Subject: Life-size greeter robot

Hello,

We run a hire fleet for hotels, trade fairs and museums. We want a life-size humanoid greeter in white that stands at an entrance, notices a guest, waves, points the way and appears to speak. It stays where we put it, so the legs needn't move. Our own workshop will build 60 a year and look after them.

It should be 1800 mm tall with adult proportions. Our show editor commands 28 axes separately, so please use them all. From its resting posture it must have a hand up and ready to wave within 3 seconds. Each hand should hold 0.3 kg, such as a small bottle or a stack of leaflets.

It must stand inside a 600 mm circle of floor, unanchored, on slopes of up to 10 degrees. For the van it has to come apart into two loads of no more than 25 kg each, with hand tools.

It works indoors at 10 to 35 °C, eight hours a day, with up to one ten-second greeting every two minutes. Venues give us 230 V and allow a 72 W supply per robot. Mains must stay at floor level, with the metal there earthed. A stop button in plain reach must halt all movement, and releasing it must not start anything. When it is stopped or loses power, the arms must not drop.

We supply the 7 inch touch terminal for its front. It measures 192 x 129 x 10 mm and has four M3 threads in its back, 75 mm either side of the middle, 50 mm below it and 54 mm above.

Our workshop machines, welds, bends, paints, laminates and assembles. Regular suppliers do sheet metal, castings, plastic and rubber mouldings, 3D printing in several materials, thermoforming, turned parts, circuit boards and catalogue drive components.

Regards,
Fleet workshop

---

Only the part above the hips has to move, so I begin with what an outstretched arm weighs and what tips the figure over. I allow 36 kg: disc, ballast and supply 17, legs and posts 7, waist and torso 5.5, head and neck 1.5, and for each arm 1.3 above the elbow, 0.8 below it and 0.2 for the hand. With 0.3 kg held 629 mm from the shoulder, a level arm asks 7.7 N m (1.9 payload + 1.2 hand + 3.1 forearm + 1.5 upper arm).

The 28 axes go where a guest looks. The waist gets two, each arm five, the fingers ten, the neck three, the jaw one and the eyes two.

**Standing on a small disc**

Plastic legs could carry the body, but they would flex and creep, and they grow with warmth. A single column between the thighs would be in plain view. I put a steel post in each leg, 32 x 2 tube, and let the legs be a shell that carries nothing. A 70 N push at the shoulder gives 102 N m at the floor, or 51 N m a post. Over a section modulus of 1,330 mm³ that is 38 MPa in the plain tube, and about twice that at the left post's cross hole. A bent brace behind the left calf steadies the posts.

The disc is 6 mm stainless, 590 mm across and 13 kg. A 500 mm disc of 9.3 kg would leave about 15 degrees, but a push of about 45 N at the shoulders would tip the robot with its arms down, and about 35 N with both held level in front. The wider disc alone lifts these to about 60 and 50 N. A stainless plate between the feet, 130 x 210 x 15 mm, adds 3.2 kg of ballast. It brings the stand to about 24 kg, and the rest of its 25 is left for the scatter of sheet and mouldings.

The centre of mass then lies about 550 mm up. With both arms level it moves some 40 mm forward, which leaves 244 mm to the front edge, or about 24 degrees. On a level floor it takes about 70 N to tip the robot with its arms down, and about 60 N with both level.

**Arms that stay up without current**

A large hobby servo stalls at 3.2 N m, so it can't lift the arm directly. Spur gears would give the torque, but the arm would drive them backwards when the stop is pressed. A single-start worm has a lead angle of 7 degrees against a friction angle of about 12, so it locks. With an 18-tooth wheel of module 2.5 and an efficiency of 0.32, the joint gets 3.2 x 18 x 0.32 = 18 N m at stall. I count half of that, 9 N m, for a gesture. The shoulder swing needs 7.7, the arm twist 3 with the forearm held out sideways, and the waist turn about 3 on a slope. One drive therefore serves five joints, with a 40 x 52 x 7 bearing on the output and a 608 for the worm's thrust. At the waist a 100 x 116 x 8 four-point bearing takes the tilting moment.

Side lift, elbow and waist lean swing through 75 degrees at most, and a screw piston fits the slim space better than a worm housing. The screws are 16 mm across.

- **Elbow:** with a 12 mm lead a servo pushes 586 N at stall. On a lever of 22 to 36 mm that is 13 to 21 N m, where a loaded forearm asks 3.
- **Waist lean:** two pistons give 66 N m at the worse end, against about 22 with one arm out on a slope.
- **Side lift:** an 18 mm lead gives 614 N. On 29 mm with the arm down that is 18 N m, and on 76 mm at 60 degrees it is 47, where the arm asks about 10.

These leads are too steep to lock by thread friction alone. The lift feeds back about 0.15 N m to its servo, whose gear train has to hold it.

The worm allows 430 / 18 = 24 degrees a second, so the robot waves from the wrist, which turns at 150.

**Fingers, neck and face**

Five standard servos side by side are 100 mm wide and 37 mm deep, and the palm is 84 by about 30. They go into the forearm and pull the fingers by 0.8 mm braided lines, one to close and one to open. Each pulley of 9 mm radius pulls 111 N, which leaves 0.37 N m at a knuckle. All ten lines pass through the hollow wrist gear. Their pull of up to 555 N would press the palm against the cuff, so a 51102 thrust bearing lies between them. The wrist's spur pair gives 1.0 N m, where a bottle held off its axis asks about 0.25.

The head needs roughly 1 N m in nod and tilt. Two slanting pistons tilt it with 6.1 N m, and one in front nods it with 5.9. A pinion walking round a fixed gear turns it with 4.3. The jaw has a short screw with 2.4 N m, and two micro servos move the eyes through cranks.

**Seventy-two watts for thirty servos**

At rated torque all servos together take 58 A at 6 V, about 350 W. The supply gives 10 A, which after the logic feeds two large servos. A 6 V 12 Ah battery in the small of the back carries the peaks, behind a 50 A fuse and an isolator. Ten seconds at 58 A every two minutes averages 4.8 A, and the logic takes 2 to 3 A.

The supply stands on the disc, so only 7.2 V climbs the leg. Three relays feed seven fused servo branches. The stop button on the right shoulder or a loss of mains drops them, and only the start button between the shoulder blades brings them back. Leads pass the shoulders in slack loops, held by clips. The feeder has a ledge behind the belly frame, out of the gap that closes under the battery as the waist leans.

**Making sixty**

The body has more than eighty different plastic pieces, many with threads, sockets or sculpted skins. Moulds for all of them make no sense at 60 a year, so I print them in PA12 powder, which needs no supports. It does ask for allowances. Frames shrink unevenly, so only one spigot seat in each set is round and the others are slots. Tall covers are split behind the screen to fit the chamber. The legs are too large for that, hollow and seamless, and are rotomoulded in HDPE. Disc, ballast, waist plate and brace are laser-cut; the posts are sawn tube with welded plugs. Servos, bearings, potentiometers and modules are bought.

**Putting it together and taking it apart**

The ballast is screwed to the bare disc. The legs stand on either side of it, the posts go down through them and are bolted from below, and the waist plate with its drive is bolted onto them. A deck closes the top. The chest is built lying on its front, so that every trunnion sits in its bore until the back frame closes it. Head and arms are built aside. For the van, the lower and middle back covers come off, and the feeder is unplugged and drawn down out of the body. Two M8 screws, reached through 15 mm holes in waist ring and deck with the waist straight, then free the whole body.

**Check against the brief**

- **Height, axes:** met, 1800 mm and 28. Adult proportions are open: the elbow is at 1208 mm, where body tables give about 1130, which the buyer must accept or have changed.
- **Hand up in 3 s:** met by calculation. For the right arm, 34 degrees of swing and 36 of elbow at two thirds speed take 2.2 s. As that elbow rests at 38 degrees, the forearm then points 18 degrees above level.
- **0.3 kg a hand:** the joints carry it; the grip is to be tested.
- **Floor circle:** met, 590 mm.
- **Slope:** met by estimate against tipping, at about 24 degrees. Sliding isn't ruled out: the bare disc needs a friction of 0.18 (tan 10°), so it must get a rubber underlay.
- **Two loads under 25 kg:** met by estimate for the body, at 12 to 15 kg. The stand's 24 kg is too near the limit to count as met. The stand is disc 13, ballast 3.2, legs 3.3, posts 3.5, and 1.1 for supply, brace, feeder and screws; it is to be checked on the scales with the underlay on. If it is too heavy, the ballast must travel with the body. The whole may end nearer 39 kg than 36. Whether the feeder's plug passes the 14 mm holes at the waist is to be tested.
- **10 to 35 °C:** the legs grow 2.4 mm above 20 °C and have 4 mm. Other effects are to be tested.
- **Eight-hour duty:** to be tested, above all how fast the battery recovers.
- **230 V, mains at the floor:** met, with the supply on the disc.
- **72 W:** met at the output (7.2 V x 10 A); with its losses the supply draws more, so the buyer must say which is meant.
- **Earthing:** met for supply, disc and ballast; the painted posts and brace must get bare seats.
- **Stop without restart:** met, as only the start button closes the relays again. A welded contact would defeat the stop, so each relay needs a second in series. Reach is to be tested, with the button 1.5 m up behind the shoulder.
- **Arms hold without power:** missed when a guest pulls hard at a hand, until the clutches are in. With nobody pulling, met by calculation for swing and twist, at a friction of 0.2 (below 0.11 the worm no longer locks, so greased, run-in pairs must be measured); to be tested for lift and elbow, and for swing and twist with the clutches in.
- **Terminal:** met, on its own four threads.
- **Notices and speaks:** a microwave sensor sits behind the chest cover and a loudspeaker in each ear; range and loudness are to be tested.

Some weak spots remain. With both arms level, the centre of mass lies 244 mm behind the front edge. The full slope takes 97 mm of that, so a push of about 36 N at the shoulders still tips the robot there (36 x 9.81 x 147 / 1450). The push is to be tested on the full slope. The buyer must say what push it has to stand there; more than this needs more ballast, carried with the body in the van. There is no slip clutch, so a pull of about 50 N at the hand can break a worm wheel. That would drop the arm, so the arms' worm drives must get clutches that hold 12 N m, half as much again as a level arm asks, and slip before the teeth break. Potentiometers and hard stops must stay on the arm's side of the clutches, which may widen the shoulders. The crook of the elbow is open and can pinch, so safety is missed there. A rubber bellows must keep fingers out of it. Its folds and its hold on upper arm and forearm have to be worked out, and the elbow's travel is to be tested with it on. The pistons' thrust, up to 614 N at stall, goes into the servos' own shafts. The servos' maker must confirm that load, or each screw needs a thrust bearing. The upper arm's covers carry its twist, so the arm must not run without them. I estimate 39 MPa in their bosses at stall against 42 across the layers, which misses a safety of two, and that is to be tested first. The bosses must be thickened until a stall takes no more than half of that strength, and their clearance from the elbow's servo worked out anew. Guests must be kept from handling the robot.

The model that follows doesn't yet have the clutches, the bellows, the thicker bosses, the underlay, the bare seats for earthing or the second relays. It can't be released until all six are in.

design.py (build123d, millimetres) builds the pieces and their assembly, and ends with product, the parts list, where each made piece names the folder of its shop programs. Its other words: bodies: what moves as one, the first standing still; joins: how the copies of a body hold; joints: a tree, each at 0 in the pose drawn; stops: copies that meet at the end of a range; loops: pins that close a linkage; couples: gears, screws, belts and cables; cables: drawn only; order: each copy with the way it comes from, and how far; show: about six seconds of the product at work; yearly: how many are made in a year; spec: the ratings, loads, sizes and flows of such a product; drives: what moves each axis; tools: tool points with their payload. Part 1 of 5:

FILE: design.py
"""Life-size greeter robot: a servo-driven, printed upper body with 28 axes on fixed legs and a steel disc.

The robot faces -y, and its left arm is at +x. Pieces of the body are drawn where they stand when all joints are straight.
"""
import functools
import math
from collections import namedtuple
from contextlib import contextmanager

from build123d import *
from build123d import SkipClean


UP, DOWN, FRONT, BACK, LEFT, RIGHT = (0, 0, 1), (0, 0, -1), (0, -1, 0), (0, 1, 0), (1, 0, 0), (-1, 0, 0)

# ---- Axes
HEIGHT = 1800
WAIST_Z = 1088  # seam on which the upper body turns
LEAN_Z = 1125
LIFT_X, LIFT_Z = 140, 1502  # side-lift hinge
SWING_X, SHOULDER_Z = 147, 1452  # middle of the swing worm wheel
ARM_X, TWIST_Z = 210, 1404.5  # middle of the twist worm wheel
ELBOW_Z = 1208
FOREARM = 295  # elbow to the end of the cuff
WRIST_Y = -8
NECK_Y, TILT_Z, NOD_Z = 10, 1606, 1621
JAW_Y, JAW_Z = -22, 1668
EYE_X, EYE_Y, EYE_Z = 31, -61.5, 1711

# ---- Ranges from the straight posture, and the posture as drawn, in degrees
RANGE = {"waist turn": (-30, 30), "waist lean": (-15, 15), "lift": (0, 60), "swing": (-30, 140), "twist": (-50, 80), "elbow": (5, 80), "wrist": (-30, 120),
         "finger": (0, 90), "neck tilt": (-15, 15), "neck nod": (-20, 20), "head turn": (-60, 60), "jaw": (0, 12), "eyes": (-20, 20)}
POSE = {"left": {"lift": 2, "swing": 0, "twist": 0, "elbow": 10, "wrist": 10, "fingers": (24, 16, 14, 22, 20)},
        "right": {"lift": 0, "swing": 0, "twist": 0, "elbow": 38, "wrist": 80, "fingers": (32, 30, 30, 28, 28)}}
WAIST_LEAN, HEAD_TURN = 0.5, -16

# ---- Skins. A row is (z, x from, x to, y front, y back, fullness in front, fullness behind)
# A swell is (x, z, half width, half height, rise) and stands on both sides of the middle.
WALL = 2.5
LEG_WALL, LEG_EDGE = 3.5, 6
BASE_D, BASE_T, BASE_Y = 590, 6, 15
BASE_EDGE = 0.5  # chamfer on both edges of the rim
LEG = [(-14, 80, 192, -128, 139, 3, 2.2), (12, 77, 195, -133, 143, 3, 2.2), (26, 77, 195, -131, 142, 3, 2.2), (42, 77, 191, -120, 140, 2.8, 2.2), (62, 76, 184, -82, 132, 2.5, 2.2), (86, 73, 175, -42, 120, 2.3, 2.2),
       (120, 72, 168, -16, 108, 2.2, 2.2), (200, 75, 167, -13, 100, 2.2, 2.2), (280, 72, 168, -19, 101, 2.2, 2.2), (353, 65, 171, -27, 106, 2.1, 2.2), (420, 48, 174, -34, 112, 2.1, 2.2),
       (464, 42, 174, -38, 110, 2.1, 2.2), (515, 50, 166, -42, 95, 2.1, 2.2), (553, 57, 159, -46, 82, 2.2, 2.2), (592, 53, 157, -52, 79, 2.3, 2.2), (660, 42, 169, -66, 85, 2.2, 2.2),
       (724, 35, 176, -80, 92, 2.2, 2.2), (825, 19, 174, -90, 100, 2.2, 2.2), (868, 9, 168, -90, 106, 2.2, 2.3), (892, -8, 163, -89, 114, 2.2, 2.4), (930, -50, 153, -88, 122, 2.3, 2.5),
       (975, -104, 141, -88, 114, 2.4, 2.5), (1026, -124, 124, -89, 94, 2.5, 2.5), (1060, -127, 127, -95, 89, 2.7, 2.7), (1088, -127, 127, -97, 89, 2.8, 2.8), (1110, -127, 127, -97, 89, 2.8, 2.8)]
LEG_SWELLS = [(104, 585, 26, 30, 9), (104, 630, 40, 13, -4), (78, 675, 22, 40, 7), (125, 760, 32, 90, 6), (0, 925, 36, 42, 15), (0, 1010, 45, 55, 6), (92, 1040, 34, 15, 7),
              (88, 1012, 36, 11, -4), (58, 975, 13, 30, -4), (38, 925, 12, 30, -4), (118, 380, 14, 110, 4)]  # knees, thighs, belly, hip crests, groin, shins
CROTCH_Y, CROTCH_Z, CROTCH_R = 8, 853, 92
LEG_BANDS = (50, 135, 310, 500, 640, 800, 985)
LEG_MID, LEG_RAKE = 45, 0.042  # the widest line of the legs, y at the floor and its fall per mm of height
WAIST = [(1080, -123, 123, -95, 87, 2.8, 2.8), (1130, -123, 123, -95, 87, 2.8, 2.8), (1150, -119, 119, -94, 86, 2.7, 2.7), (1172, -110, 110, -92, 84, 2.6, 2.6), (1180, -106, 106, -91, 83, 2.6, 2.6)]
TORSO = [(1115, -128, 128, -103, 94, 3.1, 3), (1155, -129, 129, -110, 96, 3.2, 3.2), (1180, -130, 130, -114, 98, 3.4, 3.4), (1203, -135, 135, -117, 100, 3.5, 3.5), (1226, -133, 133, -119, 102, 3.5, 3.5),
         (1249, -142, 142, -120.5, 104, 3.5, 3.4), (1272, -139, 139, -121, 106, 3.5, 3.3), (1296, -146, 146, -121, 107.5, 3.5, 3.2), (1320, -142, 142, -120.5, 109, 3.4, 3.1), (1340, -145, 145, -119.5, 110, 3.4, 3),
         (1365, -148, 148, -113, 112, 3.2, 3), (1410, -149, 149, -111, 112, 3.1, 3), (1460, -149, 149, -103, 107, 3, 3), (1493, -146, 146, -89, 97, 2.8, 2.9), (1511, -137, 137, -78, 88, 2.5, 2.6),
         (1529, -106, 106, -65, 77, 2.3, 2.3), (1545, -75, 75, -52, 66, 2.2, 2.2), (1557, -54, 54, -40, 55, 2.1, 2.1)]
TORSO_SWELLS = [(66, 1392, 52, 26, 13), (62, 1428, 55, 34, 8), (70, 1502, 45, 9, 3)]  # breast, collar bones
UPPER_ARM = [(1186, -43, 43, -24, 48, 4, 3.6), (1230, -44, 44, -32, 52, 3.4, 3.2), (1265, -45, 45, -46, 55, 2.8, 2.8), (1310, -45, 45, -55, 56, 2.5, 2.6), (1350, -44, 44, -52, 54, 2.6, 2.6), (1386, -42, 42, -43, 50, 2.8, 2.8)]
LOWER_ARM = [(-302, -29, 29, -31, 27, 2.7, 2.7), (-255, -30, 30, -31, 29, 2.7, 2.7), (-214, -32.5, 32.5, -33, 32, 2.7, 2.8), (-165, -40, 40, -38, 39, 2.6, 2.7), (-105, -46, 46, -41, 43, 2.5, 2.6),
             (-66, -43, 43, -36, 41, 2.6, 2.7), (-40, -35, 35, -28, 35, 2.7, 2.7), (-16, -26, 26, -21, 28, 2.8, 2.8)]  # z from the elbow
CAP = [(1415, 118, 251, -39, 39, 2.8, 2.8), (1432, 120, 249, -39, 39, 2.8, 2.8), (1452, 128, 240, -38, 38, 2.8, 2.8), (1470, 140, 224, -34, 34, 2.7, 2.7), (1481, 152, 206, -26, 26, 2.5, 2.5), (1486, 163, 190, -15, 15, 2.2, 2.2), (1487.5, 171, 181, -5, 5, 2, 2)]
HEAD = [(1592, -7, 7, -74, -62, 2, 2), (1595, -19, 19, -81, -48, 2.1, 2), (1604, -32, 32, -85, -22, 2.2, 2), (1620, -47, 47, -84, 18, 2.2, 2), (1640, -60, 60, -84, 62, 2.2, 2.1), (1660, -66, 66, -84, 86, 2.4, 2.2),
        (1685, -69, 69, -83, 99, 2.7, 2.2), (1712, -71, 71, -83, 104, 2.8, 2.2), (1735, -71, 71, -84, 104, 2.6, 2.2), (1760, -64, 64, -76, 94, 2.3, 2.1), (1780, -50, 50, -57, 74, 2.1, 2), (1793, -31, 31, -31, 48, 2, 2),
        (1798.5, -14, 14, -9, 27, 2, 2), (HEIGHT, -4, 4, 4, 14, 2, 2)]
FACE_SWELLS = [(0, 1678, 9, 9, 15), (0, 1692, 7.5, 13, 11), (0, 1710, 7, 14, 4), (12, 1673, 6, 6, 6), (30, 1711, 16, 10, -5), (30, 1728, 22, 7, 3), (44, 1686, 16, 14, 4),
               (0, 1645, 19, 5, 6), (0, 1634, 16, 5, 6), (0, 1656, 18, 10, 3), (0, 1623, 18, 5, -2), (0, 1607, 16, 10, 3)]  # nose, eye sockets, brows, cheeks, lips, chin
PALM = [(-92, -41, 41, -11, 12, 3.4, 3.4), (-70, -42, 42, -13, 14, 3.2, 3.2), (-36, -39, 37, -15, 15, 3, 3), (-16, -26, 26, -14, 14, 2.7, 2.7), (2, -14, 14, -13, 13, 2.1, 2.1)]  # left hand, z from the cuff

# ---- Fits
PLAY = 0.3  # beside and round printed pieces that move
BEDDING = 0.2  # round a bearing ring, which is bedded in epoxy against a shoulder
PUSH = 0.2  # round a hinge bolt in the cheeks that hold it
SNUG = 0.1  # in a bearing ring that screws clamp by its faces, so that it comes off again
FLANK_PLAY = 0.15  # square to each flank of a piston's thread, run in and greased
SEAM = 0.3  # each side of a seam between covers
SLOT_TRAVEL = 0.6  # each way, in the slots that take up the shrinkage between two printed pieces
LAND = 1  # least width of an edge where a cut runs out of a skin at a slant
PILOT = {2.2: 1.7, 2.9: 2.3, 3.5: 2.8, 4.2: 3.3}
TAPPING_HEAD = {2.2: (4.2, 1.8), 2.9: (5.5, 2.4), 3.5: (6.6, 2.9), 4.2: (8, 3.5)}
CAP_HEAD = {2: (3.8, 2, 1.5), 3: (5.5, 3, 2.5), 4: (7, 4, 3), 5: (8.5, 5, 4), 6: (10, 6, 5), 8: (13, 8, 6)}  # ISO 4762: across, high, key
LOCK_NUT = {3: (5.5, 2.4, 4), 4: (7, 3.2, 5), 5: (8, 4.7, 6.2)}  # ISO 10511: flats, hexagon, overall
Fix = namedtuple("Fix", "d length grip way spots")  # tapping screws: the spots lie on the joint face, way points to the heads, grip is what they pass through

# ---- Hobby servos: the ears' underside is z = 0, the output is the z axis, the long end is at -x
Servo = namedtuple("Servo", "name length width ears ear_t pitch_x pitch_y hole up down near boss boss_h outlet spline splines seat horn web screw screw_l fix fix_l torque speed")
Horn = namedtuple("Horn", "d t hub cap circle screw screw_l")  # the stock disc with four holes on a circle; the micro servo's is a single arm of that reach
LARGE = Servo("Large", 66, 30, 83, 4, 75, 17.8, 5.5, 15, 41, 16.5, 18, 2, (3, 7, 4), 8, 17, 23, Horn(24, 2.5, 12, 1.5, 18, 2.9, 8), 3, 4, 10, 4.2, 13, 3.2, 430)
STANDARD = Servo("Standard", 40.4, 20, 54.5, 2.5, 49.5, 10, 4.4, 10, 26.7, 10.1, 13, 1.6, (2.3, 5.4, 3.6), 5.9, 25, 15.5, Horn(20, 1.5, 8.6, 1, 13, 2.2, 6.5), 3, 3, 8, 2.9, 9.5, 1.0, 350)
MICRO = Servo("Micro", 22.8, 12.2, 32.3, 2.5, 27.8, 0, 2.3, 6.8, 15.9, 6.1, 11.6, 4, None, 4.8, 21, 14.5, Horn(12, 1.5, 7, 1, None, None, None), 1.5, 2, 6, 2.2, 8, 0.15, 500)
RAIL_VOLTS, RATED_VOLTS = 6.8, 6  # the battery on float; what the servos' torque and stall current are given at
Amps = namedtuple("Amps", "stall hold trip")  # a servo's resetting fuse holds its rated half of the stall current, and opens on a stall at the rail's voltage
AMPS = {LARGE: Amps(6, 3.5, 6.3), STANDARD: Amps(2.5, 1.6, 2.8), MICRO: Amps(0.7, 0.35, 0.7)}
OUTLET_RISE, SPLINE_DEPTH, HORN_ARM = 4, 0.25, 4  # the lead leaves through a rubber outlet (long, wide, high) so far above the bottom

# ---- Joint potentiometers on the hinge trunnions
TRUNNION_D, PANEL = 18, 2
POT_LUG = ((-5.6, -4.8), (-1, 1), (0, 1.6))  # on the potentiometer's front; it clocks the body
HOLDER_PEG, HOLDER_FIX = (-17, 0, PANEL), Fix(2.9, 9.5, 3, DOWN, [(-26, 0, PANEL)])
OVERTRAVEL = 4  # degrees from the controller's limits to the hard stops
INNER, OUTER = 20, 27  # half width of what hangs between two frame plates, and of the plates' outsides

# ---- Worm drive, five times: the wheel turns about z and drives toward +z, the worm lies along y, the servo stands at +y
WORM_M, WHEEL_TEETH, WORM_D, WHEEL_W, WORM_FLANK = 2.5, 18, 20, 16, 25
WORM_TIP, WORM_ROOT, WHEEL_TIP, WHEEL_RIM, TIP_PLAY = 24, 14.5, 49.5, 51.5, 0.5  # the wheel is throated: tips in its middle and at its faces
WORM_X = (WORM_M * WHEEL_TEETH + WORM_D) / 2
WORM_HALF, WORM_JOURNAL, WORM_SERVO_Y = 14, 13, 51
WORM_END_D, WORM_END_ANGLE = 13.5, 30  # both ends are coned from this diameter, so that the thread runs out blunt
WORM_BEARING, THRUST_Y, WORM_WASHER = (8, 22, 7), -17.5, (4.3, 12, 1)  # 608, held both ways, takes the worm's thrust
WORM_END_FIX = Fix(4.2, 19, WORM_WASHER[2], UP, [(0, 0, WORM_SERVO_Y - THRUST_Y + WORM_BEARING[2])])
STOP_LUG_R, STOP_LUG_H, STOP_LUG_ARC = (12, 21), 5, 40  # under the wheel; it runs in an arc of the lid
ROOT_FILLET, PINION_STOUTER = 0.38, 0.25  # of the spur gears' teeth, in modules; what the head pinion's teeth gain from the neck gear's
BACKLASH, WORM_BACKLASH, STOUTER = 0.2, 0.3, 0.6  # each spur gear; the worm pair; what the wheel's teeth gain from the worm's thread
CASE_T, LID_T, BEARING_Z, OUTPUT_Z = 23, 16.5, 13, 24
SHOULDER_BEARING, NECK_BEARING, WAIST_BEARING = (40, 52, 7), (30, 42, 7), (100, 116, 8)
HUB_SPOTS = [(x, y, BEARING_Z + SHOULDER_BEARING[2]) for x in (-9.5, 9.5) for y in (-9.5, 9.5)]
HUB_FIX = Fix(3.5, 19, 9, UP, HUB_SPOTS)
LID_FIX = Fix(3.5, 19, 9, DOWN, [(14, -28, 0), (43, -29, 0), (-22, 24, 0), (12, 28.5, 0)])

# ---- Screw pistons, in their servo's coordinates; a nut that overruns inward stops on its screw's foot
Piston = namedtuple("Piston", "name servo major minor lead starts foot top sleeve sleeve_d nut pin")
LIFT_PISTON = Piston("Lift", LARGE, 16, 12.4, 18, 3, 29, 111, 92, 22, 14, 5)
SHORT_PISTON = Piston("Short", LARGE, 16, 12.4, 12, 2, 29, 87, 68, 22, 14, 5)  # elbows and waist lean
NOD_PISTON = Piston("Nod", LARGE, 16, 12.4, 54, 5, 29, 72, 77, 22, 14, 4)
TILT_PISTON = Piston("Tilt", STANDARD, 11, 8.6, 42, 4, 21, 58, 82, 15, 12, 3)
JAW_PISTON = Piston("Jaw", STANDARD, 11, 8.6, 42, 4, 21, 39, 0, 15, 12, 4)
THREAD_FLANK = 30
CRADLE_PIN, FORK_CHEEK = 12, 4.7
NOD_NECK, CROSS_HALF, CROSS_PIN, CROSS_DROP = 14, (7.5, 7, 5), (4, 24), 6  # the cross's pin passes under the nod bolt
NOD_EAR_ROOT, NOD_EAR_TIP, NOD_EAR_FILLET = 15, 11, 1.5  # widths of the sleeve's two ears, and the radius at their root
LIFT_PIVOT, LIFT_EYE = (46, 0, 1330), (120, 0, 1428)
LEAN_PIVOT, LEAN_EYE = (62, 0, 1218), (62, 0, 1103)
ELBOW_PIVOT, ELBOW_LEVER, ELBOW_LEVER_RISE = (0, 17, 1321), 36, 30
TILT_PIVOT, TILT_EYE = (50, 0, 1492), (40, 0, TILT_Z)
NOD_PIVOT, NOD_EYE = (0, -OUTER, 1485), (0, -28, TILT_Z)

# ---- Stand
POST_X, POST_Y, POST_D, POST_WALL = 101, 22, 32, 2  # one post in each leg
PLUG_L, PLUG_SPIGOT, PLUG_SPIGOT_D, PLUG_LEAD = 12, 12, POST_D - 2 * POST_WALL - 0.4, 1
BOSS_HOLE, BOSS_D, BOSS_L = 16, 15.875, 35  # 5/8 inch bar
BRACE_TURN, BRACE_W, BRACE_T, BRACE_BEND = 18, 25, 5, 5  # the brace stands behind the left calf, turned inward
BRACE_TOP, BRACE_FOOT, BRACE_END, BRACE_KNEE_Z, BRACE_BOLT_Z, BRACE_H = 72, 138, 186, 146, 176, 192  # out from the post, and heights
BRACE_BOLTS = (156, 174)
BALLAST, BALLAST_BOLTS = (130, 210, 15), [(0, BASE_Y + y) for y in (-80, 80)]  # a plate on the disc, between the feet
CALF_TUBE, CALF_WALL = 14, 2.5
SUPPLY_X, SUPPLY_Y, SUPPLY_H, SUPPLY_TAB = (-114, 16), (152, 218), 40, 11
SUPPLY_BOLTS = [(x, y) for x in (SUPPLY_X[0] - 6, SUPPLY_X[1] + 6) for y in (SUPPLY_Y[0] + 12, SUPPLY_Y[1] - 12)]
EARTH_STUD, LUG_T = (SUPPLY_X[0] - 34, 185), 0.8
FEEDER_D, FEEDER_X, FEEDER_Z, GROMMET_D, GROMMET_Y = 7, 122, 110, 12, 114
LEG_TOP, LEG_DOME = WAIST_Z - 2, 20  # the moulding's dome is cut off at a height measured from the soles
DECK, DECK_DEEP, DECK_T = (WAIST_Z, -122.5, 122.5, -91.5, 84.5, 2.7, 2.7), 20, 3  # a row as for a skin; it slides in the pelvis
PLATE_Z, PLATE_T, PLATE_SIZE, PLATE_BORE = 1062, 8, (118, 78, 68), 110
FLANGE_BOLTS = [(x, y) for x in (-51, 51) for y in (-51, 51)]
LIMITER_D, LIMITER_L, LIMITER_FLANGE = 12, 12, (16, 1.5)
WAIST_DRIVE_Z, WAIST_DRIVE_TURN, FEEDER_R, FLOOR_Z, KEY_HOLE = 1028, 135, 40, 1094, 15
DRIVE_SPOTS = [(-18, -70), (22, -68), (-34, 64)]  # in the drive's own coordinates
TABLE_FIX = Fix(4.2, 16, 7, UP, [(x, y, PLATE_Z) for x in (-40, 40) for y in (-12, 12)])

# ---- Torso
COVER_SEAM_Y, COLLAR_Z, CHEST_Z, HEM_Z, HEM_RISE = 6, 1460, 1358, 1133, 34
BREAST_LINE = [(0, 8), (25, -1), (55, -5), (100, -2), (160, 0)]  # the seam under the breast: x, and height over CHEST_Z
NECKLINE, NECKLINE_Y = (70, 68), -12
NECK_LAND_Z, NECK_LAND_R = 1507, 63  # this arc blunts the front of the neckline
PORT_D, PORT_PITCH = 3, 15  # six holes in a triangle on the breastbone; the microphone lies behind the lowest
RIB_Z = 1272  # the tall covers butt here, behind the screen and between two ribs, to fit the sintering chamber
ARMHOLE_X, ARMHOLE_Z, FRAME_TOP, LAP_Z, LAP_T = 136, 1386, 1520, 1271, 7
SCREEN_W, SCREEN_H, SCREEN_T, SCREEN_Z, SCREEN_Y = 192, 129, 10, 1275, -116
both = lambda *spots: [(s * x, y, z) for x, y, z in spots for s in (1, -1)]
LAP_SPOTS, CHEST_SPACERS, BELLY_SPACERS = [(40, 1281), (92, 1281)], [(14, 1400), (100, 1506)], [(16, 1177), (92, 1260)]
spacer_fix = lambda spots, length, grip, way, y: Fix(4.2, length, grip, way, both(*[(x, y, z) for x, z in spots]))
LAP_SPIGOT, SPACER_SPIGOT = (10, 4), (9, 3)  # these locate the frames on each other, and carry the shear
FRONT_LAP_FIX, BACK_LAP_FIX = (spacer_fix(LAP_SPOTS, 13, LAP_T - LAP_SPIGOT[1], (0, s, 0), s * (OUTER + LAP_SPIGOT[1])) for s in (-1, 1))
CHEST_FIX, BELLY_FIX = (spacer_fix(spots, 16, OUTER - INNER - PLAY - SPACER_SPIGOT[1], BACK, INNER + PLAY + SPACER_SPIGOT[1]) for spots in (CHEST_SPACERS, BELLY_SPACERS))
BREAST_FIX = Fix(3.5, 13, 3.5, BACK, both((100, -OUTER, 1364), (60, -OUTER, 1446)))
ABDOMEN_FIX = Fix(3.5, 13, 3.5, BACK, both((40, -OUTER, 1196), (99, -OUTER, 1322)))
COLLAR_FIX = Fix(2.9, 9.5, 3, FRONT, both((62, -OUTER, 1472)))
UPPER_BACK_FIX = Fix(2.9, 9.5, 3, BACK, both((101, OUTER, 1400), (78, OUTER, 1480)))
LOWER_BACK_FIX = Fix(2.9, 9.5, 3, BACK, both((87, OUTER, 1240), (101, OUTER, 1338)))
FLANK_FIX = Fix(2.9, 13, 3, FRONT, both((121, COVER_SEAM_Y, 1249)))  # beside the screen; they tie the belly cover to the back
SCREEN_BOLTS = both((75, SCREEN_Y + 3, SCREEN_Z - 50), (75, SCREEN_Y + 3, SCREEN_Z + 54))
SCREEN_HOLE = 3.6  # M3, ISO 273 coarse
NOD_CAP_FIX = Fix(2.9, 13, 7, FRONT, [(24, -OUTER, NOD_PIVOT[2] + z) for z in (-11, 11)])
NECK_FIX = Fix(2.9, 13, 5, UP, both((34, -23.6, FRAME_TOP), (34, 23.6, FRAME_TOP)))
STOP_AT, STOP_WAY, START_AT = (-127, 56, 1499), (-0.6, 0.35, 0.72), (0, 112.5, 1400)
STOP_TURRET, STOP_PANEL = (30, 24, 22), 3  # outside, bore, depth
STOP_FOOT_X, STOP_FOOT_Z, STOP_SPIGOT = (-107.5, -85), (1471, 1501), (9, 3)  # of the turret's bracket, on the back of the chest frame
STOP_FIX = Fix(4.2, 13, 7, BACK, [(-92, OUTER, z) for z in (1476, 1496)])
STOP_SPIGOT_AT, STOP_HEAD_ROOM = (-98, OUTER, 1486), 4.5
BATTERY, BATTERY_Y, BATTERY_Z, BATTERY_TABS, HOLDER_T = (151, 50, 94), 38, 1198, (62, 76), 3  # the standard 6 V 12 Ah case, in the small of the back
FEEDER_LEDGE = [(56, 1191), (78, 1211), (76, 1213), (54, 1193)]  # corners (x, z) of the ledge that carries the feeder between belly frame and battery
BATTERY_FIX = Fix(3.5, 13, 4, BACK, both((84, OUTER + LAP_T, 1266)))
# The main fuse and the isolator stand on the battery's holder, between its tabs
FUSE_AT, FUSE_SIZE, FUSE_EARS, FUSE_EAR_T = (0, 80, 1307), (50, 18, 20), 66, 3
FUSE_FIX = Fix(2.9, 9.5, FUSE_EAR_T, BACK, both((29, *FUSE_AT[1:])))
ISOLATOR_AT, ISOLATOR_BODY, ISOLATOR_BUSH, ISOLATOR_FLAT, ISOLATOR_KEY = (0, BATTERY_Y + BATTERY[1], 1336), (26, 20), (20, 9), 9, (16, 34)
ISOLATOR_STUD = (3, 4)
MIC_AT, RADAR_AT = (0, -97, 1441), (0, -100, 1400)
RECEIVER_AT, RECEIVER_WAY = (-84, -88, 1107), (-0.82, 0.4, -0.4)
# Boards on the tray behind the chest frame: name -> middle (x, z), size, height of the parts, holes
TRAY_X, TRAY_Z, TRAY_Y, STANDOFF = 92, (1292, 1446), 34, 6
TRAY_FIX = Fix(2.9, 13, TRAY_Y - OUTER, BACK, both((84, OUTER, 1302), (87, OUTER, 1431)))
grid = lambda u, v: [(x, y) for x in (-u, u) for y in (-v, v)]
BOARDS = {"Power board": ((0, 1327), (140, 64), 20, grid(65, 27)),
          "Controller": ((-56, 1393), (68.6, 53.4), 11, [(-20.3, -24.2), (-19, 24.1), (31.8, -19.1), (31.8, 8.8)]),  # Arduino Uno holes
          "Servo controller": ((18, 1388), (64, 46), 11, grid(28, 19)),
          "Amplifier": ((72, 1386), (32, 42), 12, [(-12, -17), (12, 17)]),
          "Converter": ((18, 1426), (46, 22), 10, [(-19, -7), (19, 7)]),
          "Lean driver": ((63, 1428), (36, 31), 10, [(-14, -11.5), (14, 11.5)])}
BOARD_T, BREAKOUT_SIZE, BREAKOUT_HOLES = 1.6, (38, 24), [(-15.5, 0), (15.5, 0)]
# The servos that each kind of breakout board is fused for, by channel: in the forearms; for arms and trunk; in the head
CHANNELS = {"Breakout board": (STANDARD,) * 6, "Body breakout board": (LARGE, LARGE, STANDARD, STANDARD, LARGE, LARGE), "Head breakout board": (STANDARD, MICRO, MICRO, MICRO, MICRO, LARGE)}
TRAY_BREAKOUTS = {"left arm": ((82.5, 1330), DOWN), "right arm": ((-82.5, 1330), UP), "trunk": ((-42, 1435), RIGHT)}  # middle, and the way of the board's x
# Plugs, from the middle of their board
BRANCHES = {name: (13 * k, 27) for k, name in enumerate(["logic", "left arm", "left hand", "lean", "head", "trunk", "right hand", "right arm"], -4)}
POWER_PLUGS = {**BRANCHES, "feeder": (-62.5, 2), "plus": (-18, -24), "minus": (18, -24), "stop": (51, -17), "start": (62, -17), "sense": (54, 19)}
BREAKOUT_PLUGS = {"power": (8, 8), "signals": (-6.5, 8.6), **{k: (4 * k - 10.4, -5.8) for k in range(6)}}

# ---- Arm
CLIP_BORE, CLIP_RISE, CLIP_Y, CLIP_T = 10, 6.5, 66, 3
LIFT_STOP_R = 20
CAP_X, CAP_Z, CAP_SCALLOPS = SWING_X + OUTPUT_Z, TWIST_Z + LID_T, (190, 221)
CAP_FIX = Fix(2.9, 13, 5.5, UP, [(ARM_X + 22, y, CAP_Z) for y in (-13, 13)])
ARM_TOP_Z, ARM_TOP_T, ARM_FRAME_Y, ARM_HEM_Z, ARM_FLAP_Z, ARM_SEAM_Y = TWIST_Z - OUTPUT_Z, 10, 26, 1234, 1192, 4
ARM_COVER_FRONT_Z = 1377.5  # the covers' tops pass under the swing housing when the arm is back and twisted
ARM_COVER_BACK_Z = 1374
ARM_FRAME_FIX = Fix(3.5, 16, OUTER - INNER - PLAY, LEFT, [(INNER + PLAY, y, ARM_TOP_Z - ARM_TOP_T / 2) for y in (-19, 0, 19)])
arm_cover_fix = lambda side: Fix(2.9, 13, 3, (0, side, 0), both((23.6, side * ARM_FRAME_Y, 1358), (23.6, side * ARM_FRAME_Y, 1252)))
ARM_BOSS = 9.5, 19.5, 40  # the covers take the arm's twist through coned bosses: both diameters, length
FOREARM_TOP, LID_TOP, LID_Y, CUFF_Z, BULKHEAD_Z, NOSE_T = -24, -30, -2, -214, -199, 5
FOREARM_FIX = Fix(2.9, 13, 4, BACK, both((25, LID_Y, -46), (27.5, LID_Y, -183)))
GUSSET_T = 6
GUSSET = [(21, FOREARM_TOP), (21, -46), (35.5, -53.5), (44, -76), (44, FOREARM_TOP)]  # x and z; it braces each corner of the lid's opening
CUFF_FIX = Fix(2.9, 13, 2.5, DOWN, both((19.5, -12, NOSE_T - FOREARM)))
BED_Y, BED_STEP, BED_T, BED_Z, SERVO_PITCH = -3.5, 7, 7, (-55, -111.2, -172), 21.5
FINGER_SERVOS = [(x * SERVO_PITCH, BED_Y, -93.1) for x in (1, 0, -1)] + [(x * SERVO_PITCH, BED_Y + BED_STEP, -149.4) for x in (0.5, -0.5)]
BED_FIX = Fix(2.9, 16, BED_T, FRONT, both((27, BED_Y + BED_STEP + BED_T, -120), (27, BED_Y + BED_STEP + BED_T, -152)))
RAIL_X, RAIL_Z = (32.4, 39.5), (-128, -70)  # deep rails tie the bed's two steps together
RAIL_FIX = Fix(2.9, 22, BED_STEP + BED_T, FRONT, both((36, BED_Y + BED_STEP + BED_T, -78)))
GUIDE_FIX = Fix(2.9, 13, 6, FRONT, both((28.5, BED_Y + BED_STEP, -161)))
GUIDE_Z, GUIDE_T, COMB_Z, GUIDE_NARROW, PULLEY_R, GROOVE_Z, TENDON_D = -169.5, 5, BED_Z[1], 0.72, 9, 17.8, 0.8
PULLEY_TOP, KNOT_WELL = STANDARD.seat + 7.5, (6.6, 3)  # wide and deep: screws and knots lie under the pulley's top, and the upper row's lines pass over it
LINE_FIX = Fix(2.2, 6.5, TENDON_D, UP, [(0, s * STANDARD.horn.circle / 2, PULLEY_TOP - KNOT_WELL[1]) for s in (-1, 1)])
FOREARM_BOARD = (0, 14, -42.5)
# A thrust ball bearing 51102 is sunk in the cuff's nose: the palm bears on it with the lines' pull
THRUST_BALL_BEARING_BORE = 15  # bore of the shaft washer
THRUST_BALL_BEARING_OD = 28  # outside diameter of the housing washer
THRUST_BALL_BEARING_H = 9  # height
THRUST_BALL_BEARING_HB = 16  # bore of the housing washer, clear of the shaft
THRUST_BALL_BEARING_R = 0.3  # smallest corner radius of the washers
THRUST_BALL_BEARING_BALL = 4.762  # ball diameter
THRUST_BALL_BEARING_N = 12  # balls
WRIST_THRUST = THRUST_BALL_BEARING_BORE, THRUST_BALL_BEARING_OD, THRUST_BALL_BEARING_H
THRUST_FLOAT, NOSE_BOSS_D, NOSE_BOSS_H = 0.5, 34, 13
WRIST_M, WRIST_TEETH, WRIST_PINION, WRIST_TUBE, WRIST_BORE, WRIST_PIN_Z, WRIST_STUB = 1.5, 15, 13, WRIST_THRUST[0] - SNUG, 9.5, -9, 16
WRIST_MESH = (21, 37)  # the pinion's teeth, above its flange
WRIST_SERVO = (STANDARD.length / 2 - STANDARD.near, WRIST_Y + math.sqrt((WRIST_M * (WRIST_TEETH + WRIST_PINION) / 2) ** 2 - (STANDARD.length / 2 - STANDARD.near) ** 2), BULKHEAD_Z)

# ---- Hand: a link is (length, width, thickness)
LINKS = {"Long phalanx": (36, 17, 16), "Short phalanx": (26, 17, 16), "Fingertip": (23, 17, 16), "Metacarpal": (50, 19, 20), "Thumb base": (29, 20, 18), "Thumb phalanx": (25, 20, 18), "Thumb tip": (24, 20, 18)}
FINGER = ["Long phalanx", "Short phalanx", "Fingertip"]
DIGITS = {"thumb": ((31, -4, -31), ["Thumb base", "Thumb phalanx", "Thumb tip"]), "index": ((30, 0, -98), FINGER), "middle": ((10, 0, -101), FINGER),
          "ring": ((-10, 0, -44), ["Metacarpal", *FINGER]), "little": ((-30, 0, -44), ["Metacarpal", "Short phalanx", "Short phalanx", "Fingertip"])}
FAN = {"thumb": (5, -20.5), "index": (14, -40), "middle": (6, -29), "ring": (-4, -23), "little": (-12, -23.5)}  # where the lines pass in the palm, (x, z)
THUMB_SPREAD, THUMB_ROLL, CUPPING = 56, 25, 1 / 6
TONGUE_W, TONGUE_FLAT, FORK_DEPTH, TENDON_Y, KNUCKLE_PIN, PALM_BACK = 6.6, 4.5, 6.1, 5.5, (3, 16), 8
TONGUE_R = 6.6  # the opening line wraps it, and so takes up what the closing line gives: 11 mm against 11.5 a knuckle
PALM_COVER_Z, PALM_WINDOW = (-86, -10), 7
PALM_FIX = Fix(2.2, 9.5, 2, BACK, [(17.5, PALM_BACK, -76), (-15, PALM_BACK, -16), (13, PALM_BACK, -14.5)])

# ---- Head
MOUTH_Z, FACE_Y, BROW_Z, THROAT_R = 1639.6, -26, 1735, 56
CHIN_RELIEF_Z, CHIN_RELIEF = 1590, (174, 104, 40)  # the cone that opens the underside of the chin: both diameters, height
EYELID_T, CHEEK_Z, PANEL_LINE = 3, 1671, (0.8, 0.6)  # the lines between the panels of face and crown: wide, deep
CROWN_LINE = ((4, BROW_Z), (36, 1795))  # x and z at both ends of the forehead's two lines
EAR_Y, EAR_Z, EAR_D, EAR_X, EAR_T = 22, 1689, 84, 60, 17
SKULL_Z, SKULL_BEARING_Z, WALL_X = (1638, 1647), 1640, (50, 57.5)
NECK_M, NECK_TEETH, NECK_PINION, NECK_GEAR_Z = 2, 21, 14, (1653, 1671)
HEAD_SERVO = (LARGE.length / 2 - LARGE.near, NECK_Y + math.sqrt((NECK_M * (NECK_TEETH + NECK_PINION) / 2) ** 2 - (LARGE.length / 2 - LARGE.near) ** 2), NECK_GEAR_Z[1] + LARGE.seat + 1)
round_about = lambda r, z, turns: [(r * math.cos(math.radians(a)), NECK_Y + r * math.sin(math.radians(a)), z) for a in turns]
GEAR_FIX, RETAINER_FIX = Fix(2.9, 16, 9, DOWN, round_about(11.6, SKULL_Z[1], (45, 135, 270))), Fix(2.9, 9.5, 3, UP, round_about(25.5, SKULL_Z[1], (60, 120, 240, 300)))
JAW_SERVO, JAW_ARM, JAW_PIN_Y = (-32.5, 4, 1702), (44, 49.7), 7
FACE_FIX = Fix(2.9, 13, 3, FRONT, both((53.5, -44, 1682), (53.5, -44, 1726)))
CROWN_FIX = Fix(2.9, 13, 4, UP, both((53.5, 10, BROW_Z)))
SKULL_FIX = Fix(2.9, 9.5, 2.5, LEFT, [(WALL_X[1], 6, z) for z in (1674, 1714)])
EAR_FIX = Fix(2.9, 16, 5, LEFT, [(EAR_X, EAR_Y, EAR_Z + z) for z in (-27, 27)])
HEAD_BOARD = (28, 4, 1705)
EYE_D, IRIS_D, EYE_CRANK, EYE_BAR_Z, EYE_POST = 26, 12, 16, 11, 7.5
PAN_SERVO, EYE_TILT_SERVO, TILT_CRANK = (-12, -30, EYE_Z - 5), (EYE_POST, EYE_Y, 1681), (20, -11)


# ================================================================ Modelling helpers
CUT, KEEP = Mode.SUBTRACT, Mode.INTERSECT
FAR = 2000


def sin(degrees):
    return math.sin(math.radians(degrees))


def cos(degrees):
    return math.cos(math.radians(degrees))


def tan(degrees):
    return math.tan(math.radians(degrees))


def frame(origin, z=UP, x=None):
    """A place with its z axis, and if it matters its x axis, along the given ways."""
    return Location(Plane(origin, x_dir=x, z_dir=z))


def box(x, y, z):
    """A box between two values on each axis."""
    (x0, x1), (y0, y1), (z0, z1) = sorted(x), sorted(y), sorted(z)
    return Solid.make_box(x1 - x0, y1 - y0, z1 - z0, Plane((x0, y0, z0)))


def rod(start, way, d, length):
    return Solid.make_cylinder(d / 2, length, Plane(start, z_dir=way))


def cone(start, way, d0, d1, length):
    return Solid.make_cone(d0 / 2, d1 / 2, length, Plane(start, z_dir=way))


def stub(start, way, d, length, lead=0.6):
    """A spigot with a lead-in chamfer at its end."""
    solid = Solid.make_cylinder(d / 2, length)
    return solid.chamfer(lead, None, [solid.edges().sort_by(Axis.Z)[-1]]).moved(frame(start, way))


def bore(start, way, d, length, lead=0.5):
    """A bore with a lead-in chamfer at its mouth."""
    outline = [(0, 0, 0), (d / 2 + lead, 0, 0), (d / 2, 0, lead), (d / 2, 0, length), (0, 0, length)]
    return Solid.revolve(Face(Wire.make_polygon(outline)), 360, Axis.Z).moved(frame(start, way))


def slot(place, d, length, lead=0):
    """A bore along z that is drawn out along x, and the lead-in chamfer at its mouth."""
    def outline(r, z):
        sides = [Edge.make_line((-SLOT_TRAVEL, s * r, z), (SLOT_TRAVEL, s * r, z)) for s in (-1, 1)]
        return Wire(sides + [Edge.make_three_point_arc((s * SLOT_TRAVEL, -r, z), (s * (SLOT_TRAVEL + r), 0, z), (s * SLOT_TRAVEL, r, z)) for s in (-1, 1)])
    mouth = [Solid.make_loft([outline(d / 2 + lead, 0), outline(d / 2 - lead, 2 * lead)], ruled=True)] if lead else []
    return [solid.moved(place) for solid in (Solid.extrude(Face(outline(d / 2, 0)), (0, 0, length)), *mouth)]


def slab(axis, span, corners, radius=0):
    """A polygon with rounded corners, drawn across the axis "x" (in y, z), "y" (in x, z) or "z" (in x, y) and extruded over the span."""
    low, high = sorted(span)
    point = {"x": lambda u, v: (low, u, v), "y": lambda u, v: (u, low, v), "z": lambda u, v: (u, v, low)}[axis]
    face = Face(Wire.make_polygon([point(*c) for c in corners]))
    face = face.fillet_2d(radius, face.vertices()) if radius else face
    return Solid.extrude(face, Vector({"x": LEFT, "y": BACK, "z": UP}[axis]) * (high - low))


def pad(axis, span, u, v, radius):
    """A rectangle with rounded corners, extruded like a slab."""
    return slab(axis, span, [(u[0], v[0]), (u[1], v[0]), (u[1], v[1]), (u[0], v[1])], radius)


def sector(radii, turns, z):
    """A part of a ring about the z axis, between two angles."""
    (r0, r1), (z0, z1) = radii, z
    face = Face(Wire.make_polygon([polar(r, turns[0], h) for r, h in ((r0, z0), (r1, z0), (r1, z1), (r0, z1))]))
    return Solid.revolve(face, turns[1] - turns[0], Axis.Z)


def hexagon(start, way, flats, length):
    corners = [(flats / 2 / cos(30) * cos(a), flats / 2 / cos(30) * sin(a)) for a in range(0, 360, 60)]
    return slab("z", (0, length), corners).moved(frame(start, way))


def grow(*solids):
    add(list(solids), clean=False)


def cut(*solids):
    add(list(solids), mode=CUT, clean=False)


def keep(solid):
    add(solid, mode=KEEP, clean=False)


def other_hand(piece):
    return piece.mirror(Plane.YZ)


def sculpted(make):
    """For pieces that are cut from a skin: their faces stay as the cuts leave them."""
    @functools.cache
    @functools.wraps(make)
    def made(*sizes):
        merging, SkipClean.clean = SkipClean.clean, False
        piece = make(*sizes)
        SkipClean.clean = merging
        return piece
    return made


def span(x=(-FAR, FAR), y=(-FAR, FAR), z=(-FAR, FAR)):
    return box(x, y, z)


def through(fix, reach=120):
    """Clearance holes and counterbores for the screws, in the piece under their heads."""
    way = Vector(fix.way)
    return [hole for p in map(Vector, fix.spots) for hole in (rod(p - way, way, fix.d + 0.4, fix.grip + 2), rod(p + way * fix.grip, way, TAPPING_HEAD[fix.d][0] + 0.7, reach))]


def pilots(fix):
    return [bore(p, -Vector(fix.way), PILOT[fix.d], fix.length - fix.grip + 1.5, 0.3) for p in fix.spots]


def bosses(fix, d, length):
    """Bosses on the joint face: toward the heads, or with a negative length away from them."""
    return [rod(p, Vector(fix.way) * math.copysign(1, length), d, abs(length)) for p in fix.spots]


def moved(fix, place):
    return fix._replace(way=(place * Pos(fix.way)).position - place.position, spots=[(place * Pos(p)).position for p in fix.spots])


def mirrored(fix):
    flip = lambda p: (-p[0], p[1], p[2])
    return fix._replace(way=flip(fix.way), spots=[flip(p) for p in fix.spots])


def polar(r, degrees, z=0):
    return Vector(r * cos(degrees), r * sin(degrees), z)


def thread(major, minor, lead, starts, z0, z1, crest, root, datum=0):
    """A right-hand trapezoidal thread from z0 to z1, with a crest toward +x at z = datum; crest and root are shares of the pitch."""
    step, flank, edges = 360 / starts, (1 - crest - root) / 2, []
    for k in range(starts):
        at = lambda share, r: polar(r / 2, step * (k + share) + 360 * (z0 - datum) / lead, z0)
        slope = lambda share, r0, r1: Edge.make_spline([at(share + flank * i / 4, r0 + (r1 - r0) * i / 4) for i in range(5)])
        edges += [Edge.make_three_point_arc(at(-crest / 2, major), at(0, major), at(crest / 2, major)), slope(crest / 2, major, minor),
                  Edge.make_three_point_arc(at(0.5 - root / 2, minor), at(0.5, minor), at(0.5 + root / 2, minor)), slope(0.5 + root / 2, minor, major)]
    return Solid.extrude_linear_with_rotation(Face(Wire(edges)), (0, 0, z0), (0, 0, z1 - z0), 360 * (z1 - z0) / lead)


def teeth(module, count, z0, z1, backlash, gap=False):
    """Involute teeth of 20 degrees with filleted roots, and a tooth (or a gap) toward +x."""
    pitch, round_, step_, edges = module * count / 2, ROOT_FILLET * module, 360 / count, []
    base, root, tip = pitch * cos(20), pitch - 1.25 * module, pitch + 0.9 * module
    involute = lambda r: math.degrees(math.tan(a := math.acos(min(base / r, 1))) - a)
    half = lambda r: math.degrees((math.pi * module / 2 - backlash) / 2 / pitch) + involute(pitch) - involute(r)
    foot, toe = math.sqrt(root * (root + 2 * round_)), half(base) + math.degrees(math.asin(round_ / (root + round_)))  # where the fillet meets flank and root
    radii = [base + (tip - base) * (i / 5) ** 1.5 for i in range(6)]
    for k in range(count):
        at = lambda r, turn: polar(r, step_ * (k + 0.5 * gap) + turn, z0)
        for s in (-1, 1):
            heel = at(foot, s * half(base))
            edges += [Edge.make_tangent_arc(heel, heel - at(base, s * half(base)), at(root, s * toe)), Edge.make_line(heel, at(base, s * half(base))), Edge.make_spline([at(r, s * half(r)) for r in radii])]
        edges += [Edge.make_line(at(tip, -half(tip)), at(tip, half(tip))), Edge.make_line(at(root, toe), at(root, step_ - toe))]
    return Solid.extrude(Face(Wire(edges)), (0, 0, z1 - z0))


def even(rows, count):
    """Rows at even steps, on curves that pass through the given ones and never overshoot them."""
    steps = [math.hypot(b[0] - a[0], max(abs(v - u) for u, v in zip(a[1:5], b[1:5]))) for a, b in zip(rows, rows[1:])]
    rates = [[(v - u) / h for u, v in zip(a, b)] for a, b, h in zip(rows, rows[1:], steps)]
    slopes = [rates[0], *([2 * p * q / (p + q) if p * q > 0 else 0 for p, q in zip(a, b)] for a, b in zip(rates, rates[1:])), rates[-1]]
    out = []
    for i in range(count):
        s, k = i * sum(steps) / (count - 1), 0
        while k < len(steps) - 1 and s > steps[k]:
            s, k = s - steps[k], k + 1
        t, h = s / steps[k], steps[k]
        out.append([(1 + 2 * t) * (1 - t) ** 2 * a + t * (1 - t) ** 2 * h * p + t * t * (3 - 2 * t) * b + t * t * (t - 1) * h * q for a, b, p, q in zip(rows[k], rows[k + 1], slopes[k], slopes[k + 1])])
    return out


def swell_at(swells, x, z):
    return sum(rise * math.exp(-((u - sx) / wide) ** 2 - ((z - sz) / high) ** 2) for sx, sz, wide, high, rise in swells for u in ((x, -x) if sx else (x,)))


def ring(row, points, swells=(), crowd=0.0, mid=None, seam=180):
    """Points round one section, from the seam (degrees from the front); crowd draws them toward the front."""
    z, x0, x1, y0, y1, n_front, n_back = row
    middle, out = mid(z) if mid else (y0 + y1) / 2, []
    for k in range(points):
        turn = seam + 360 * k / points
        turn -= math.degrees(crowd * sin(turn))
        c, s = cos(turn), sin(turn)
        n, depth = (n_front, middle - y0) if c > 0 else (n_back, y1 - middle)
        r = (abs(c) ** n + abs(s) ** n) ** (-1 / n)
        x = (x0 + x1) / 2 + (x1 - x0) / 2 * r * s
        out.append(Vector(x, middle - depth * r * c - swell_at(swells, x, z) * min(1, 2 * max(c, 0)) ** 2, z))
    return out


def skin(rows, wall=0.0, sections=16, points=32, **look):
    """A smooth solid lofted along z through the rows; with wall, the room inside it."""
    grid = [ring(row, points, **look) for row in even(rows, sections)]
    if wall:
        inward = lambda i, k: (grid[min(i + 1, sections - 1)][k] - grid[max(i - 1, 0)][k]).cross(grid[i][(k + 1) % points] - grid[i][k - 1]).normalized()
        grid = [[p + inward(i, k) * wall for k, p in enumerate(line)] for i, line in enumerate(grid)]
        for i in (0, -1):
            level = sum(p.Z for p in grid[i]) / points
            grid[i] = [Vector(p.X, p.Y, level) for p in grid[i]]
    return Solid.make_loft([Wire([Edge.make_spline(line, periodic=True, parameters=list(range(points + 1)))]) for line in grid])


def leg_middle(z):
    return LEG_MID - LEG_RAKE * z


@sculpted
def leg_skin(wall=0.0):
    """One loft for each leg, taken in bands, which keeps its faces to a handy size."""
    whole = skin(LEG, wall, 48, 44, swells=LEG_SWELLS, crowd=0.3, mid=leg_middle, seam=100)
    levels = [BASE_T + wall, *LEG_BANDS, LEG_TOP + LEG_DOME - wall]
    bands = [(whole & span(z=z)).solid() for z in zip(levels, levels[1:])]
    for end in (0, -1):
        bands[end] = bands[end].fillet(LEG_EDGE - wall, bands[end].edges().group_by(Axis.Z)[end])
    r = CROTCH_R - wall
    arch = Wire([Edge.make_three_point_arc((-34, 0, r + 7), (0, 0, r), (34, 0, r + 7)), *Wire.make_polygon([(34, 0, r + 7), (46, 0, r - 4), (46, 0, 0), (-46, 0, 0), (-46, 0, r - 4), (-34, 0, r + 7)], close=False).edges()])
    saddle = Solid.revolve(Face(arch), 360, Axis.X).moved(Pos(0, CROTCH_Y, CROTCH_Z + CROTCH_R)) & span(z=(0, CROTCH_Z + CROTCH_R - 12))  # closes the arch between the thighs
    half = bands[0].fuse(*bands[1:]).fuse(saddle) & span(x=(0, FAR))
    return half.fuse(half.mirror(Plane.YZ)).solid()


@functools.cache
def waist_skin(wall=0.0):
    return skin(WAIST, wall, 8)


@functools.cache
def torso_skin(wall=0.0):
    return skin(TORSO, wall, 48, 48, swells=TORSO_SWELLS, crowd=0.15)


@functools.cache
def upper_arm_skin(wall=0.0):
    return skin(UPPER_ARM, wall, 10)


@functools.cache
def lower_arm_skin(wall=0.0):
    return skin(LOWER_ARM, wall, 14)


@functools.cache
def cap_skin(wall=0.0):
    return skin(CAP, wall, 12, 24, seam=270)


@functools.cache
def head_skin(wall=0.0):
    return skin(HEAD, wall, 72, 60, swells=FACE_SWELLS, crowd=0.68)


@functools.cache
def palm_skin():
    return skin(PALM, 0, 10)


# ================================================================ Bought pieces
@functools.cache
def make_tapping_screw(d, length):
    head, high = TAPPING_HEAD[d]
    with BuildPart() as screw:
        with BuildSketch(Plane.XZ):
            Polygon((0, -length), (0.1 * d, -length), (d / 2, 0.8 * d - length), (d / 2, 0), (head / 2, 0), (head / 2, 0.58 * high), (0.33 * head, high), (0, high), align=None)
        revolve(axis=Axis.Z)
        with Locations((0, 0, high)):
            Box(0.5 * head, 0.12 * head, high, mode=CUT)
            Box(0.12 * head, 0.5 * head, high, mode=CUT)
    return screw.part


@functools.cache
def make_cap_screw(d, length):
    head, high, key = CAP_HEAD[d]
    with BuildPart() as screw:
        grow(stub((0, 0, 0), DOWN, d, length, 0.07 * d), stub((0, 0, 0), UP, head, high, 0.1 * d))
        cut(hexagon((0, 0, high), DOWN, key, 0.55 * high))
    return screw.part


def make_countersunk_screw(d, length):
    with BuildPart() as screw:
        grow(stub((0, 0, 0), DOWN, d, length, 0.1 * d), cone((0, 0, 0), DOWN, 2.24 * d, d, 0.62 * d))
        cut(hexagon((0, 0, 0), DOWN, 0.6 * d, 0.44 * d))
    return screw.part

def make_lock_nut(d):
    flats, high, overall = LOCK_NUT[d]
    with BuildPart() as nut:
        grow(hexagon((0, 0, 0), UP, flats, high), cone((0, 0, high), UP, 0.94 * flats, 0.8 * flats, overall - high))
        cut(rod((0, 0, 0), UP, d, overall))
    return nut.part


def make_spring_pin(d, length):
    """Coiled spring pin ISO 8750, as it sits in a hole of its nominal size."""
    with BuildPart() as pin:
        grow(rod((0, 0, 0), UP, d, length))
        chamfer(pin.edges().filter_by(GeomType.CIRCLE), 0.1 * d)
        cut(rod((0, 0, 0), UP, 0.6 * d, length))
    return pin.part


def make_limiter():
    """Flanged steel sleeve that takes an M8 screw's preload off the nylon."""
    with BuildPart() as sleeve:
        grow(stub((0, 0, LIMITER_L), DOWN, LIMITER_D, LIMITER_L, 0.4), rod((0, 0, LIMITER_L), DOWN, *LIMITER_FLANGE))
        cut(rod((0, 0, 0), UP, 8.4, LIMITER_L))
    return sleeve.part


def make_grommet():
    """Sleeve grommet that grips the feeder; its flange lies on z = 0."""
    with BuildPart() as grommet:
        grow(rod((0, 0, 0), UP, GROMMET_D + 4, 2), stub((0, 0, 0), DOWN, GROMMET_D + 0.3, 12, 1))
        cut(rod((0, 0, -12), UP, FEEDER_D, 14))
    return grommet.part


def make_bearing_ring(size, outer):
    """One ring of a thin section bearing; the inner one carries the balls' cage."""
    d, od, wide = size
    middle, ball = (d + od) / 4, (od - d) / 4
    r0, r1 = (middle + 0.3 * ball, od / 2) if outer else (d / 2, middle - 0.3 * ball)
    with BuildPart() as ring_:
        with BuildSketch(Plane.XZ) as section:
            with Locations(((r0 + r1) / 2, wide / 2)):
                Rectangle(r1 - r0, wide)
            chamfer(section.vertices(), 0.3)
            with Locations((middle, wide / 2)):
                Circle(ball * (0.52 if outer else 0.5), mode=CUT if outer else Mode.ADD)
        revolve(axis=Axis.Z)
    return ring_.part


def thrust_ball_bearing_helper(bore, outside):
    with BuildPart() as washer:
        Cylinder(outside / 2, (THRUST_BALL_BEARING_H - 0.55 * THRUST_BALL_BEARING_BALL) / 2, align=(Align.CENTER, Align.CENTER, Align.MIN))
        Cylinder(bore / 2, THRUST_BALL_BEARING_H, mode=Mode.SUBTRACT)
        fillet(washer.edges().filter_by(GeomType.CIRCLE).group_by(Axis.Z)[0], THRUST_BALL_BEARING_R)
        with Locations((0, 0, THRUST_BALL_BEARING_H / 2 + 0.02 * THRUST_BALL_BEARING_BALL - 0.02)):
            Torus((THRUST_BALL_BEARING_BORE + THRUST_BALL_BEARING_OD) / 4, 0.52 * THRUST_BALL_BEARING_BALL, mode=Mode.SUBTRACT)  # the groove that the balls run in
    return washer.part


def make_thrust_ball_bearing_housing_washer():
    return thrust_ball_bearing_helper(THRUST_BALL_BEARING_HB, THRUST_BALL_BEARING_OD)


def make_thrust_ball_bearing_balls():
    with BuildPart() as balls:
        Cylinder((THRUST_BALL_BEARING_BORE + THRUST_BALL_BEARING_OD) / 4 + 0.58 * THRUST_BALL_BEARING_BALL, 0.35 * THRUST_BALL_BEARING_BALL)  # the cage
        Cylinder((THRUST_BALL_BEARING_BORE + THRUST_BALL_BEARING_OD) / 4 - 0.58 * THRUST_BALL_BEARING_BALL, THRUST_BALL_BEARING_H, mode=Mode.SUBTRACT)
        with PolarLocations((THRUST_BALL_BEARING_BORE + THRUST_BALL_BEARING_OD) / 4, THRUST_BALL_BEARING_N):
            Sphere(THRUST_BALL_BEARING_BALL / 2)
    return Pos(0, 0, THRUST_BALL_BEARING_H / 2) * balls.part


def make_thrust_ball_bearing_shaft_washer():
    return Location((0, 0, THRUST_BALL_BEARING_H), (180, 0, 0)) * thrust_ball_bearing_helper(THRUST_BALL_BEARING_BORE, THRUST_BALL_BEARING_OD - 0.2)


def ear_spots(servo, z=0):
    middle = servo.near - servo.length / 2
    return [(middle + x * servo.pitch_x / 2, y, z) for x in (-1, 1) for y in sorted({-servo.pitch_y / 2, servo.pitch_y / 2})]


def ear_fix(servo, under=True):
    """The screws of a servo that stands with the underside of its ears on the mount, or with their top."""
    return Fix(servo.fix, servo.fix_l, servo.ear_t, UP if under else DOWN, ear_spots(servo, 0 if under else servo.ear_t))


def servo_room(servo, z):
    return box((servo.near - servo.length - 0.25, servo.near + 0.25), (-servo.width / 2 - 0.25, servo.width / 2 + 0.25), z)


def lead_way(servo, z):
    """The notch that lets the lead and its outlet through a seat which the servo enters bottom first."""
    long, wide, _ = servo.outlet
    return pad("z", z, (servo.near - 2, servo.near + long + PLAY), (-wide / 2 - PLAY, wide / 2 + PLAY), 0.8)


def spline(servo, z, play=0.0):
    count = 2 * servo.splines
    return slab("z", z, [tuple(polar(servo.spline / 2 + play - SPLINE_DEPTH * (k % 2), 360 * k / count))[:2] for k in range(count)])


def horn_fix(servo, count=4):
    """Screws from under the horn into the piece that it drives."""
    horn = servo.horn
    return Fix(horn.screw, horn.screw_l, horn.t, DOWN, [polar(horn.circle / 2, 360 * k / count, servo.seat) for k in range(count)])


def horn_arm(play, z):
    return [rod((0, 0, z[0]), UP, MICRO.horn.hub + 2 * play, z[1] - z[0]), pad("z", z, (0, MICRO.horn.d + play), (-HORN_ARM / 2 - play, HORN_ARM / 2 + play), 1.5)]


def make_horn(servo):
    horn, low = servo.horn, servo.up + servo.boss_h + 0.4
    with BuildPart() as disc:
        grow(rod((0, 0, low), UP, horn.hub, servo.seat - low))
        if horn.circle:
            grow(rod((0, 0, servo.seat), DOWN, horn.d, horn.t))
            cut(*[rod(p, DOWN, horn.screw + 0.1, horn.t) for p in horn_fix(servo).spots])
        else:
            grow(*horn_arm(0, (servo.seat - horn.t, servo.seat)))
        cut(spline(servo, (low, servo.seat - horn.cap), 0.02), rod((0, 0, servo.seat), DOWN, servo.screw + 0.3, horn.cap))
    return disc.part


def horn_seat(servo, count=4, reach=130):
    """What a piece loses to sit on a servo's horn: the pilots of the horn's screws or the pocket for its arm, and the way of the centre screw."""
    grip = pilots(horn_fix(servo, count)) if servo.horn.circle else horn_arm(0.1, (servo.seat - servo.horn.t - 1, servo.seat))
    return [*grip, rod((0, 0, servo.seat - 1), UP, servo.screw + 0.4, servo.web + 2), rod((0, 0, servo.seat + servo.web), UP, CAP_HEAD[servo.screw][0] + 0.6, reach)]


def make_servo_case(servo):
    far, half = servo.near - servo.length, servo.width / 2
    middle = (far + servo.near) / 2
    with BuildPart() as case:
        grow(pad("z", (-servo.down, servo.up), (far, servo.near), (-half, half), 0.05 * servo.width))
        grow(pad("z", (0, servo.ear_t), (middle - servo.ears / 2, middle + servo.ears / 2), (-half, half), 0.08 * servo.width))
        grow(rod((0, 0, servo.up), UP, servo.boss, servo.boss_h), rod((-0.6 * servo.boss, 0, servo.up), UP, 0.6 * servo.boss, servo.boss_h))
        if servo.outlet:
            long, wide, high = servo.outlet
            grow(pad("z", [OUTLET_RISE - servo.down + s * high / 2 for s in (-1, 1)], (servo.near - 2, servo.near + long), (-wide / 2, wide / 2), 0.8))
        cut(*[rod(p, UP, servo.hole, servo.ear_t) for p in ear_spots(servo)], rod((0, 0, servo.up - 2), UP, servo.spline + 0.1, servo.boss_h + 3))
    return case.part


def make_servo_output(servo):
    """The splined shaft."""
    neck, top = servo.up + servo.boss_h + 0.2, servo.seat - servo.horn.cap
    with BuildPart() as output:
        grow(rod((0, 0, servo.up - 2), UP, servo.spline, neck - servo.up + 2), spline(servo, (neck, top)))
        cut(rod((0, 0, servo.seat), DOWN, servo.screw, servo.screw_l - servo.web + 1.5))
    return output.part


def make_washer(bore_d, d, thick):
    with BuildPart() as washer:
        with BuildSketch():
            Circle(d / 2)
            Circle(bore_d / 2, mode=CUT)
        extrude(amount=thick)
    return washer.part


def make_pot_body():
    """9 mm potentiometer: its front lies on z = 0, the shaft points to +z."""
    with BuildPart() as body:
        grow(pad("z", (-10, 0), (-5.6, 5), (-4.75, 4.75), 0.8), stub((0, 0, 0), UP, 7, 5, 0.3), box((-8, -5), (-4.2, 4.2), (-5.8, -4.2)), box(*POT_LUG))
        cut(rod((0, 0, -2), UP, 6.1, 8))
    return body.part


def make_pot_shaft():
    with BuildPart() as shaft:
        grow(stub((0, 0, -1.8), UP, 6, 16.8, 0.5))
        cut(box((1.5, 4), (-4, 4), (8, 16)))
    return shaft.part


def make_pot_nut():
    with BuildPart() as nut:
        grow(hexagon((0, 0, PANEL), UP, 10, 2))
        cut(rod((0, 0, 0), UP, 7, 6))
    return nut.part


def pot_socket(place):
    """What a trunnion loses for a potentiometer at that place: room for the nut, and the D hole for the shaft."""
    flat = rod((0, 0, 7), UP, 6 + PLAY, 9) - box((1.5 + PLAY / 2, 4), (-4, 4), (8.4, 17))
    return [s.moved(place) for s in (rod((0, 0, 0), UP, 12.6, 5.5), bore((0, 0, 5.4), UP, 6 + PLAY, 2), flat)]


def pot_seat(place, deep):
    """What a frame loses there. The potentiometer is left on a tab that gives, so the trunnion and not its shaft takes the joint's load."""
    tab = rod((0, 0, -2), UP, 14.4, PANEL + 2).fuse(box((0, TRUNNION_D), (-2.5, 2.5), (-2, PANEL)))
    (x0, _), (y0, y1), _ = POT_LUG
    keyhole = rod((0, 0, -1), UP, 7.3, 4), box((x0 - 0.2, 0), (y0 - 0.1, y1 + 0.1), (-1, PANEL + 1))
    return [s.moved(place) for s in (bore((0, 0, PANEL + deep), DOWN, TRUNNION_D + PLAY, deep + PANEL + 0.5) - tab, *keyhole)]
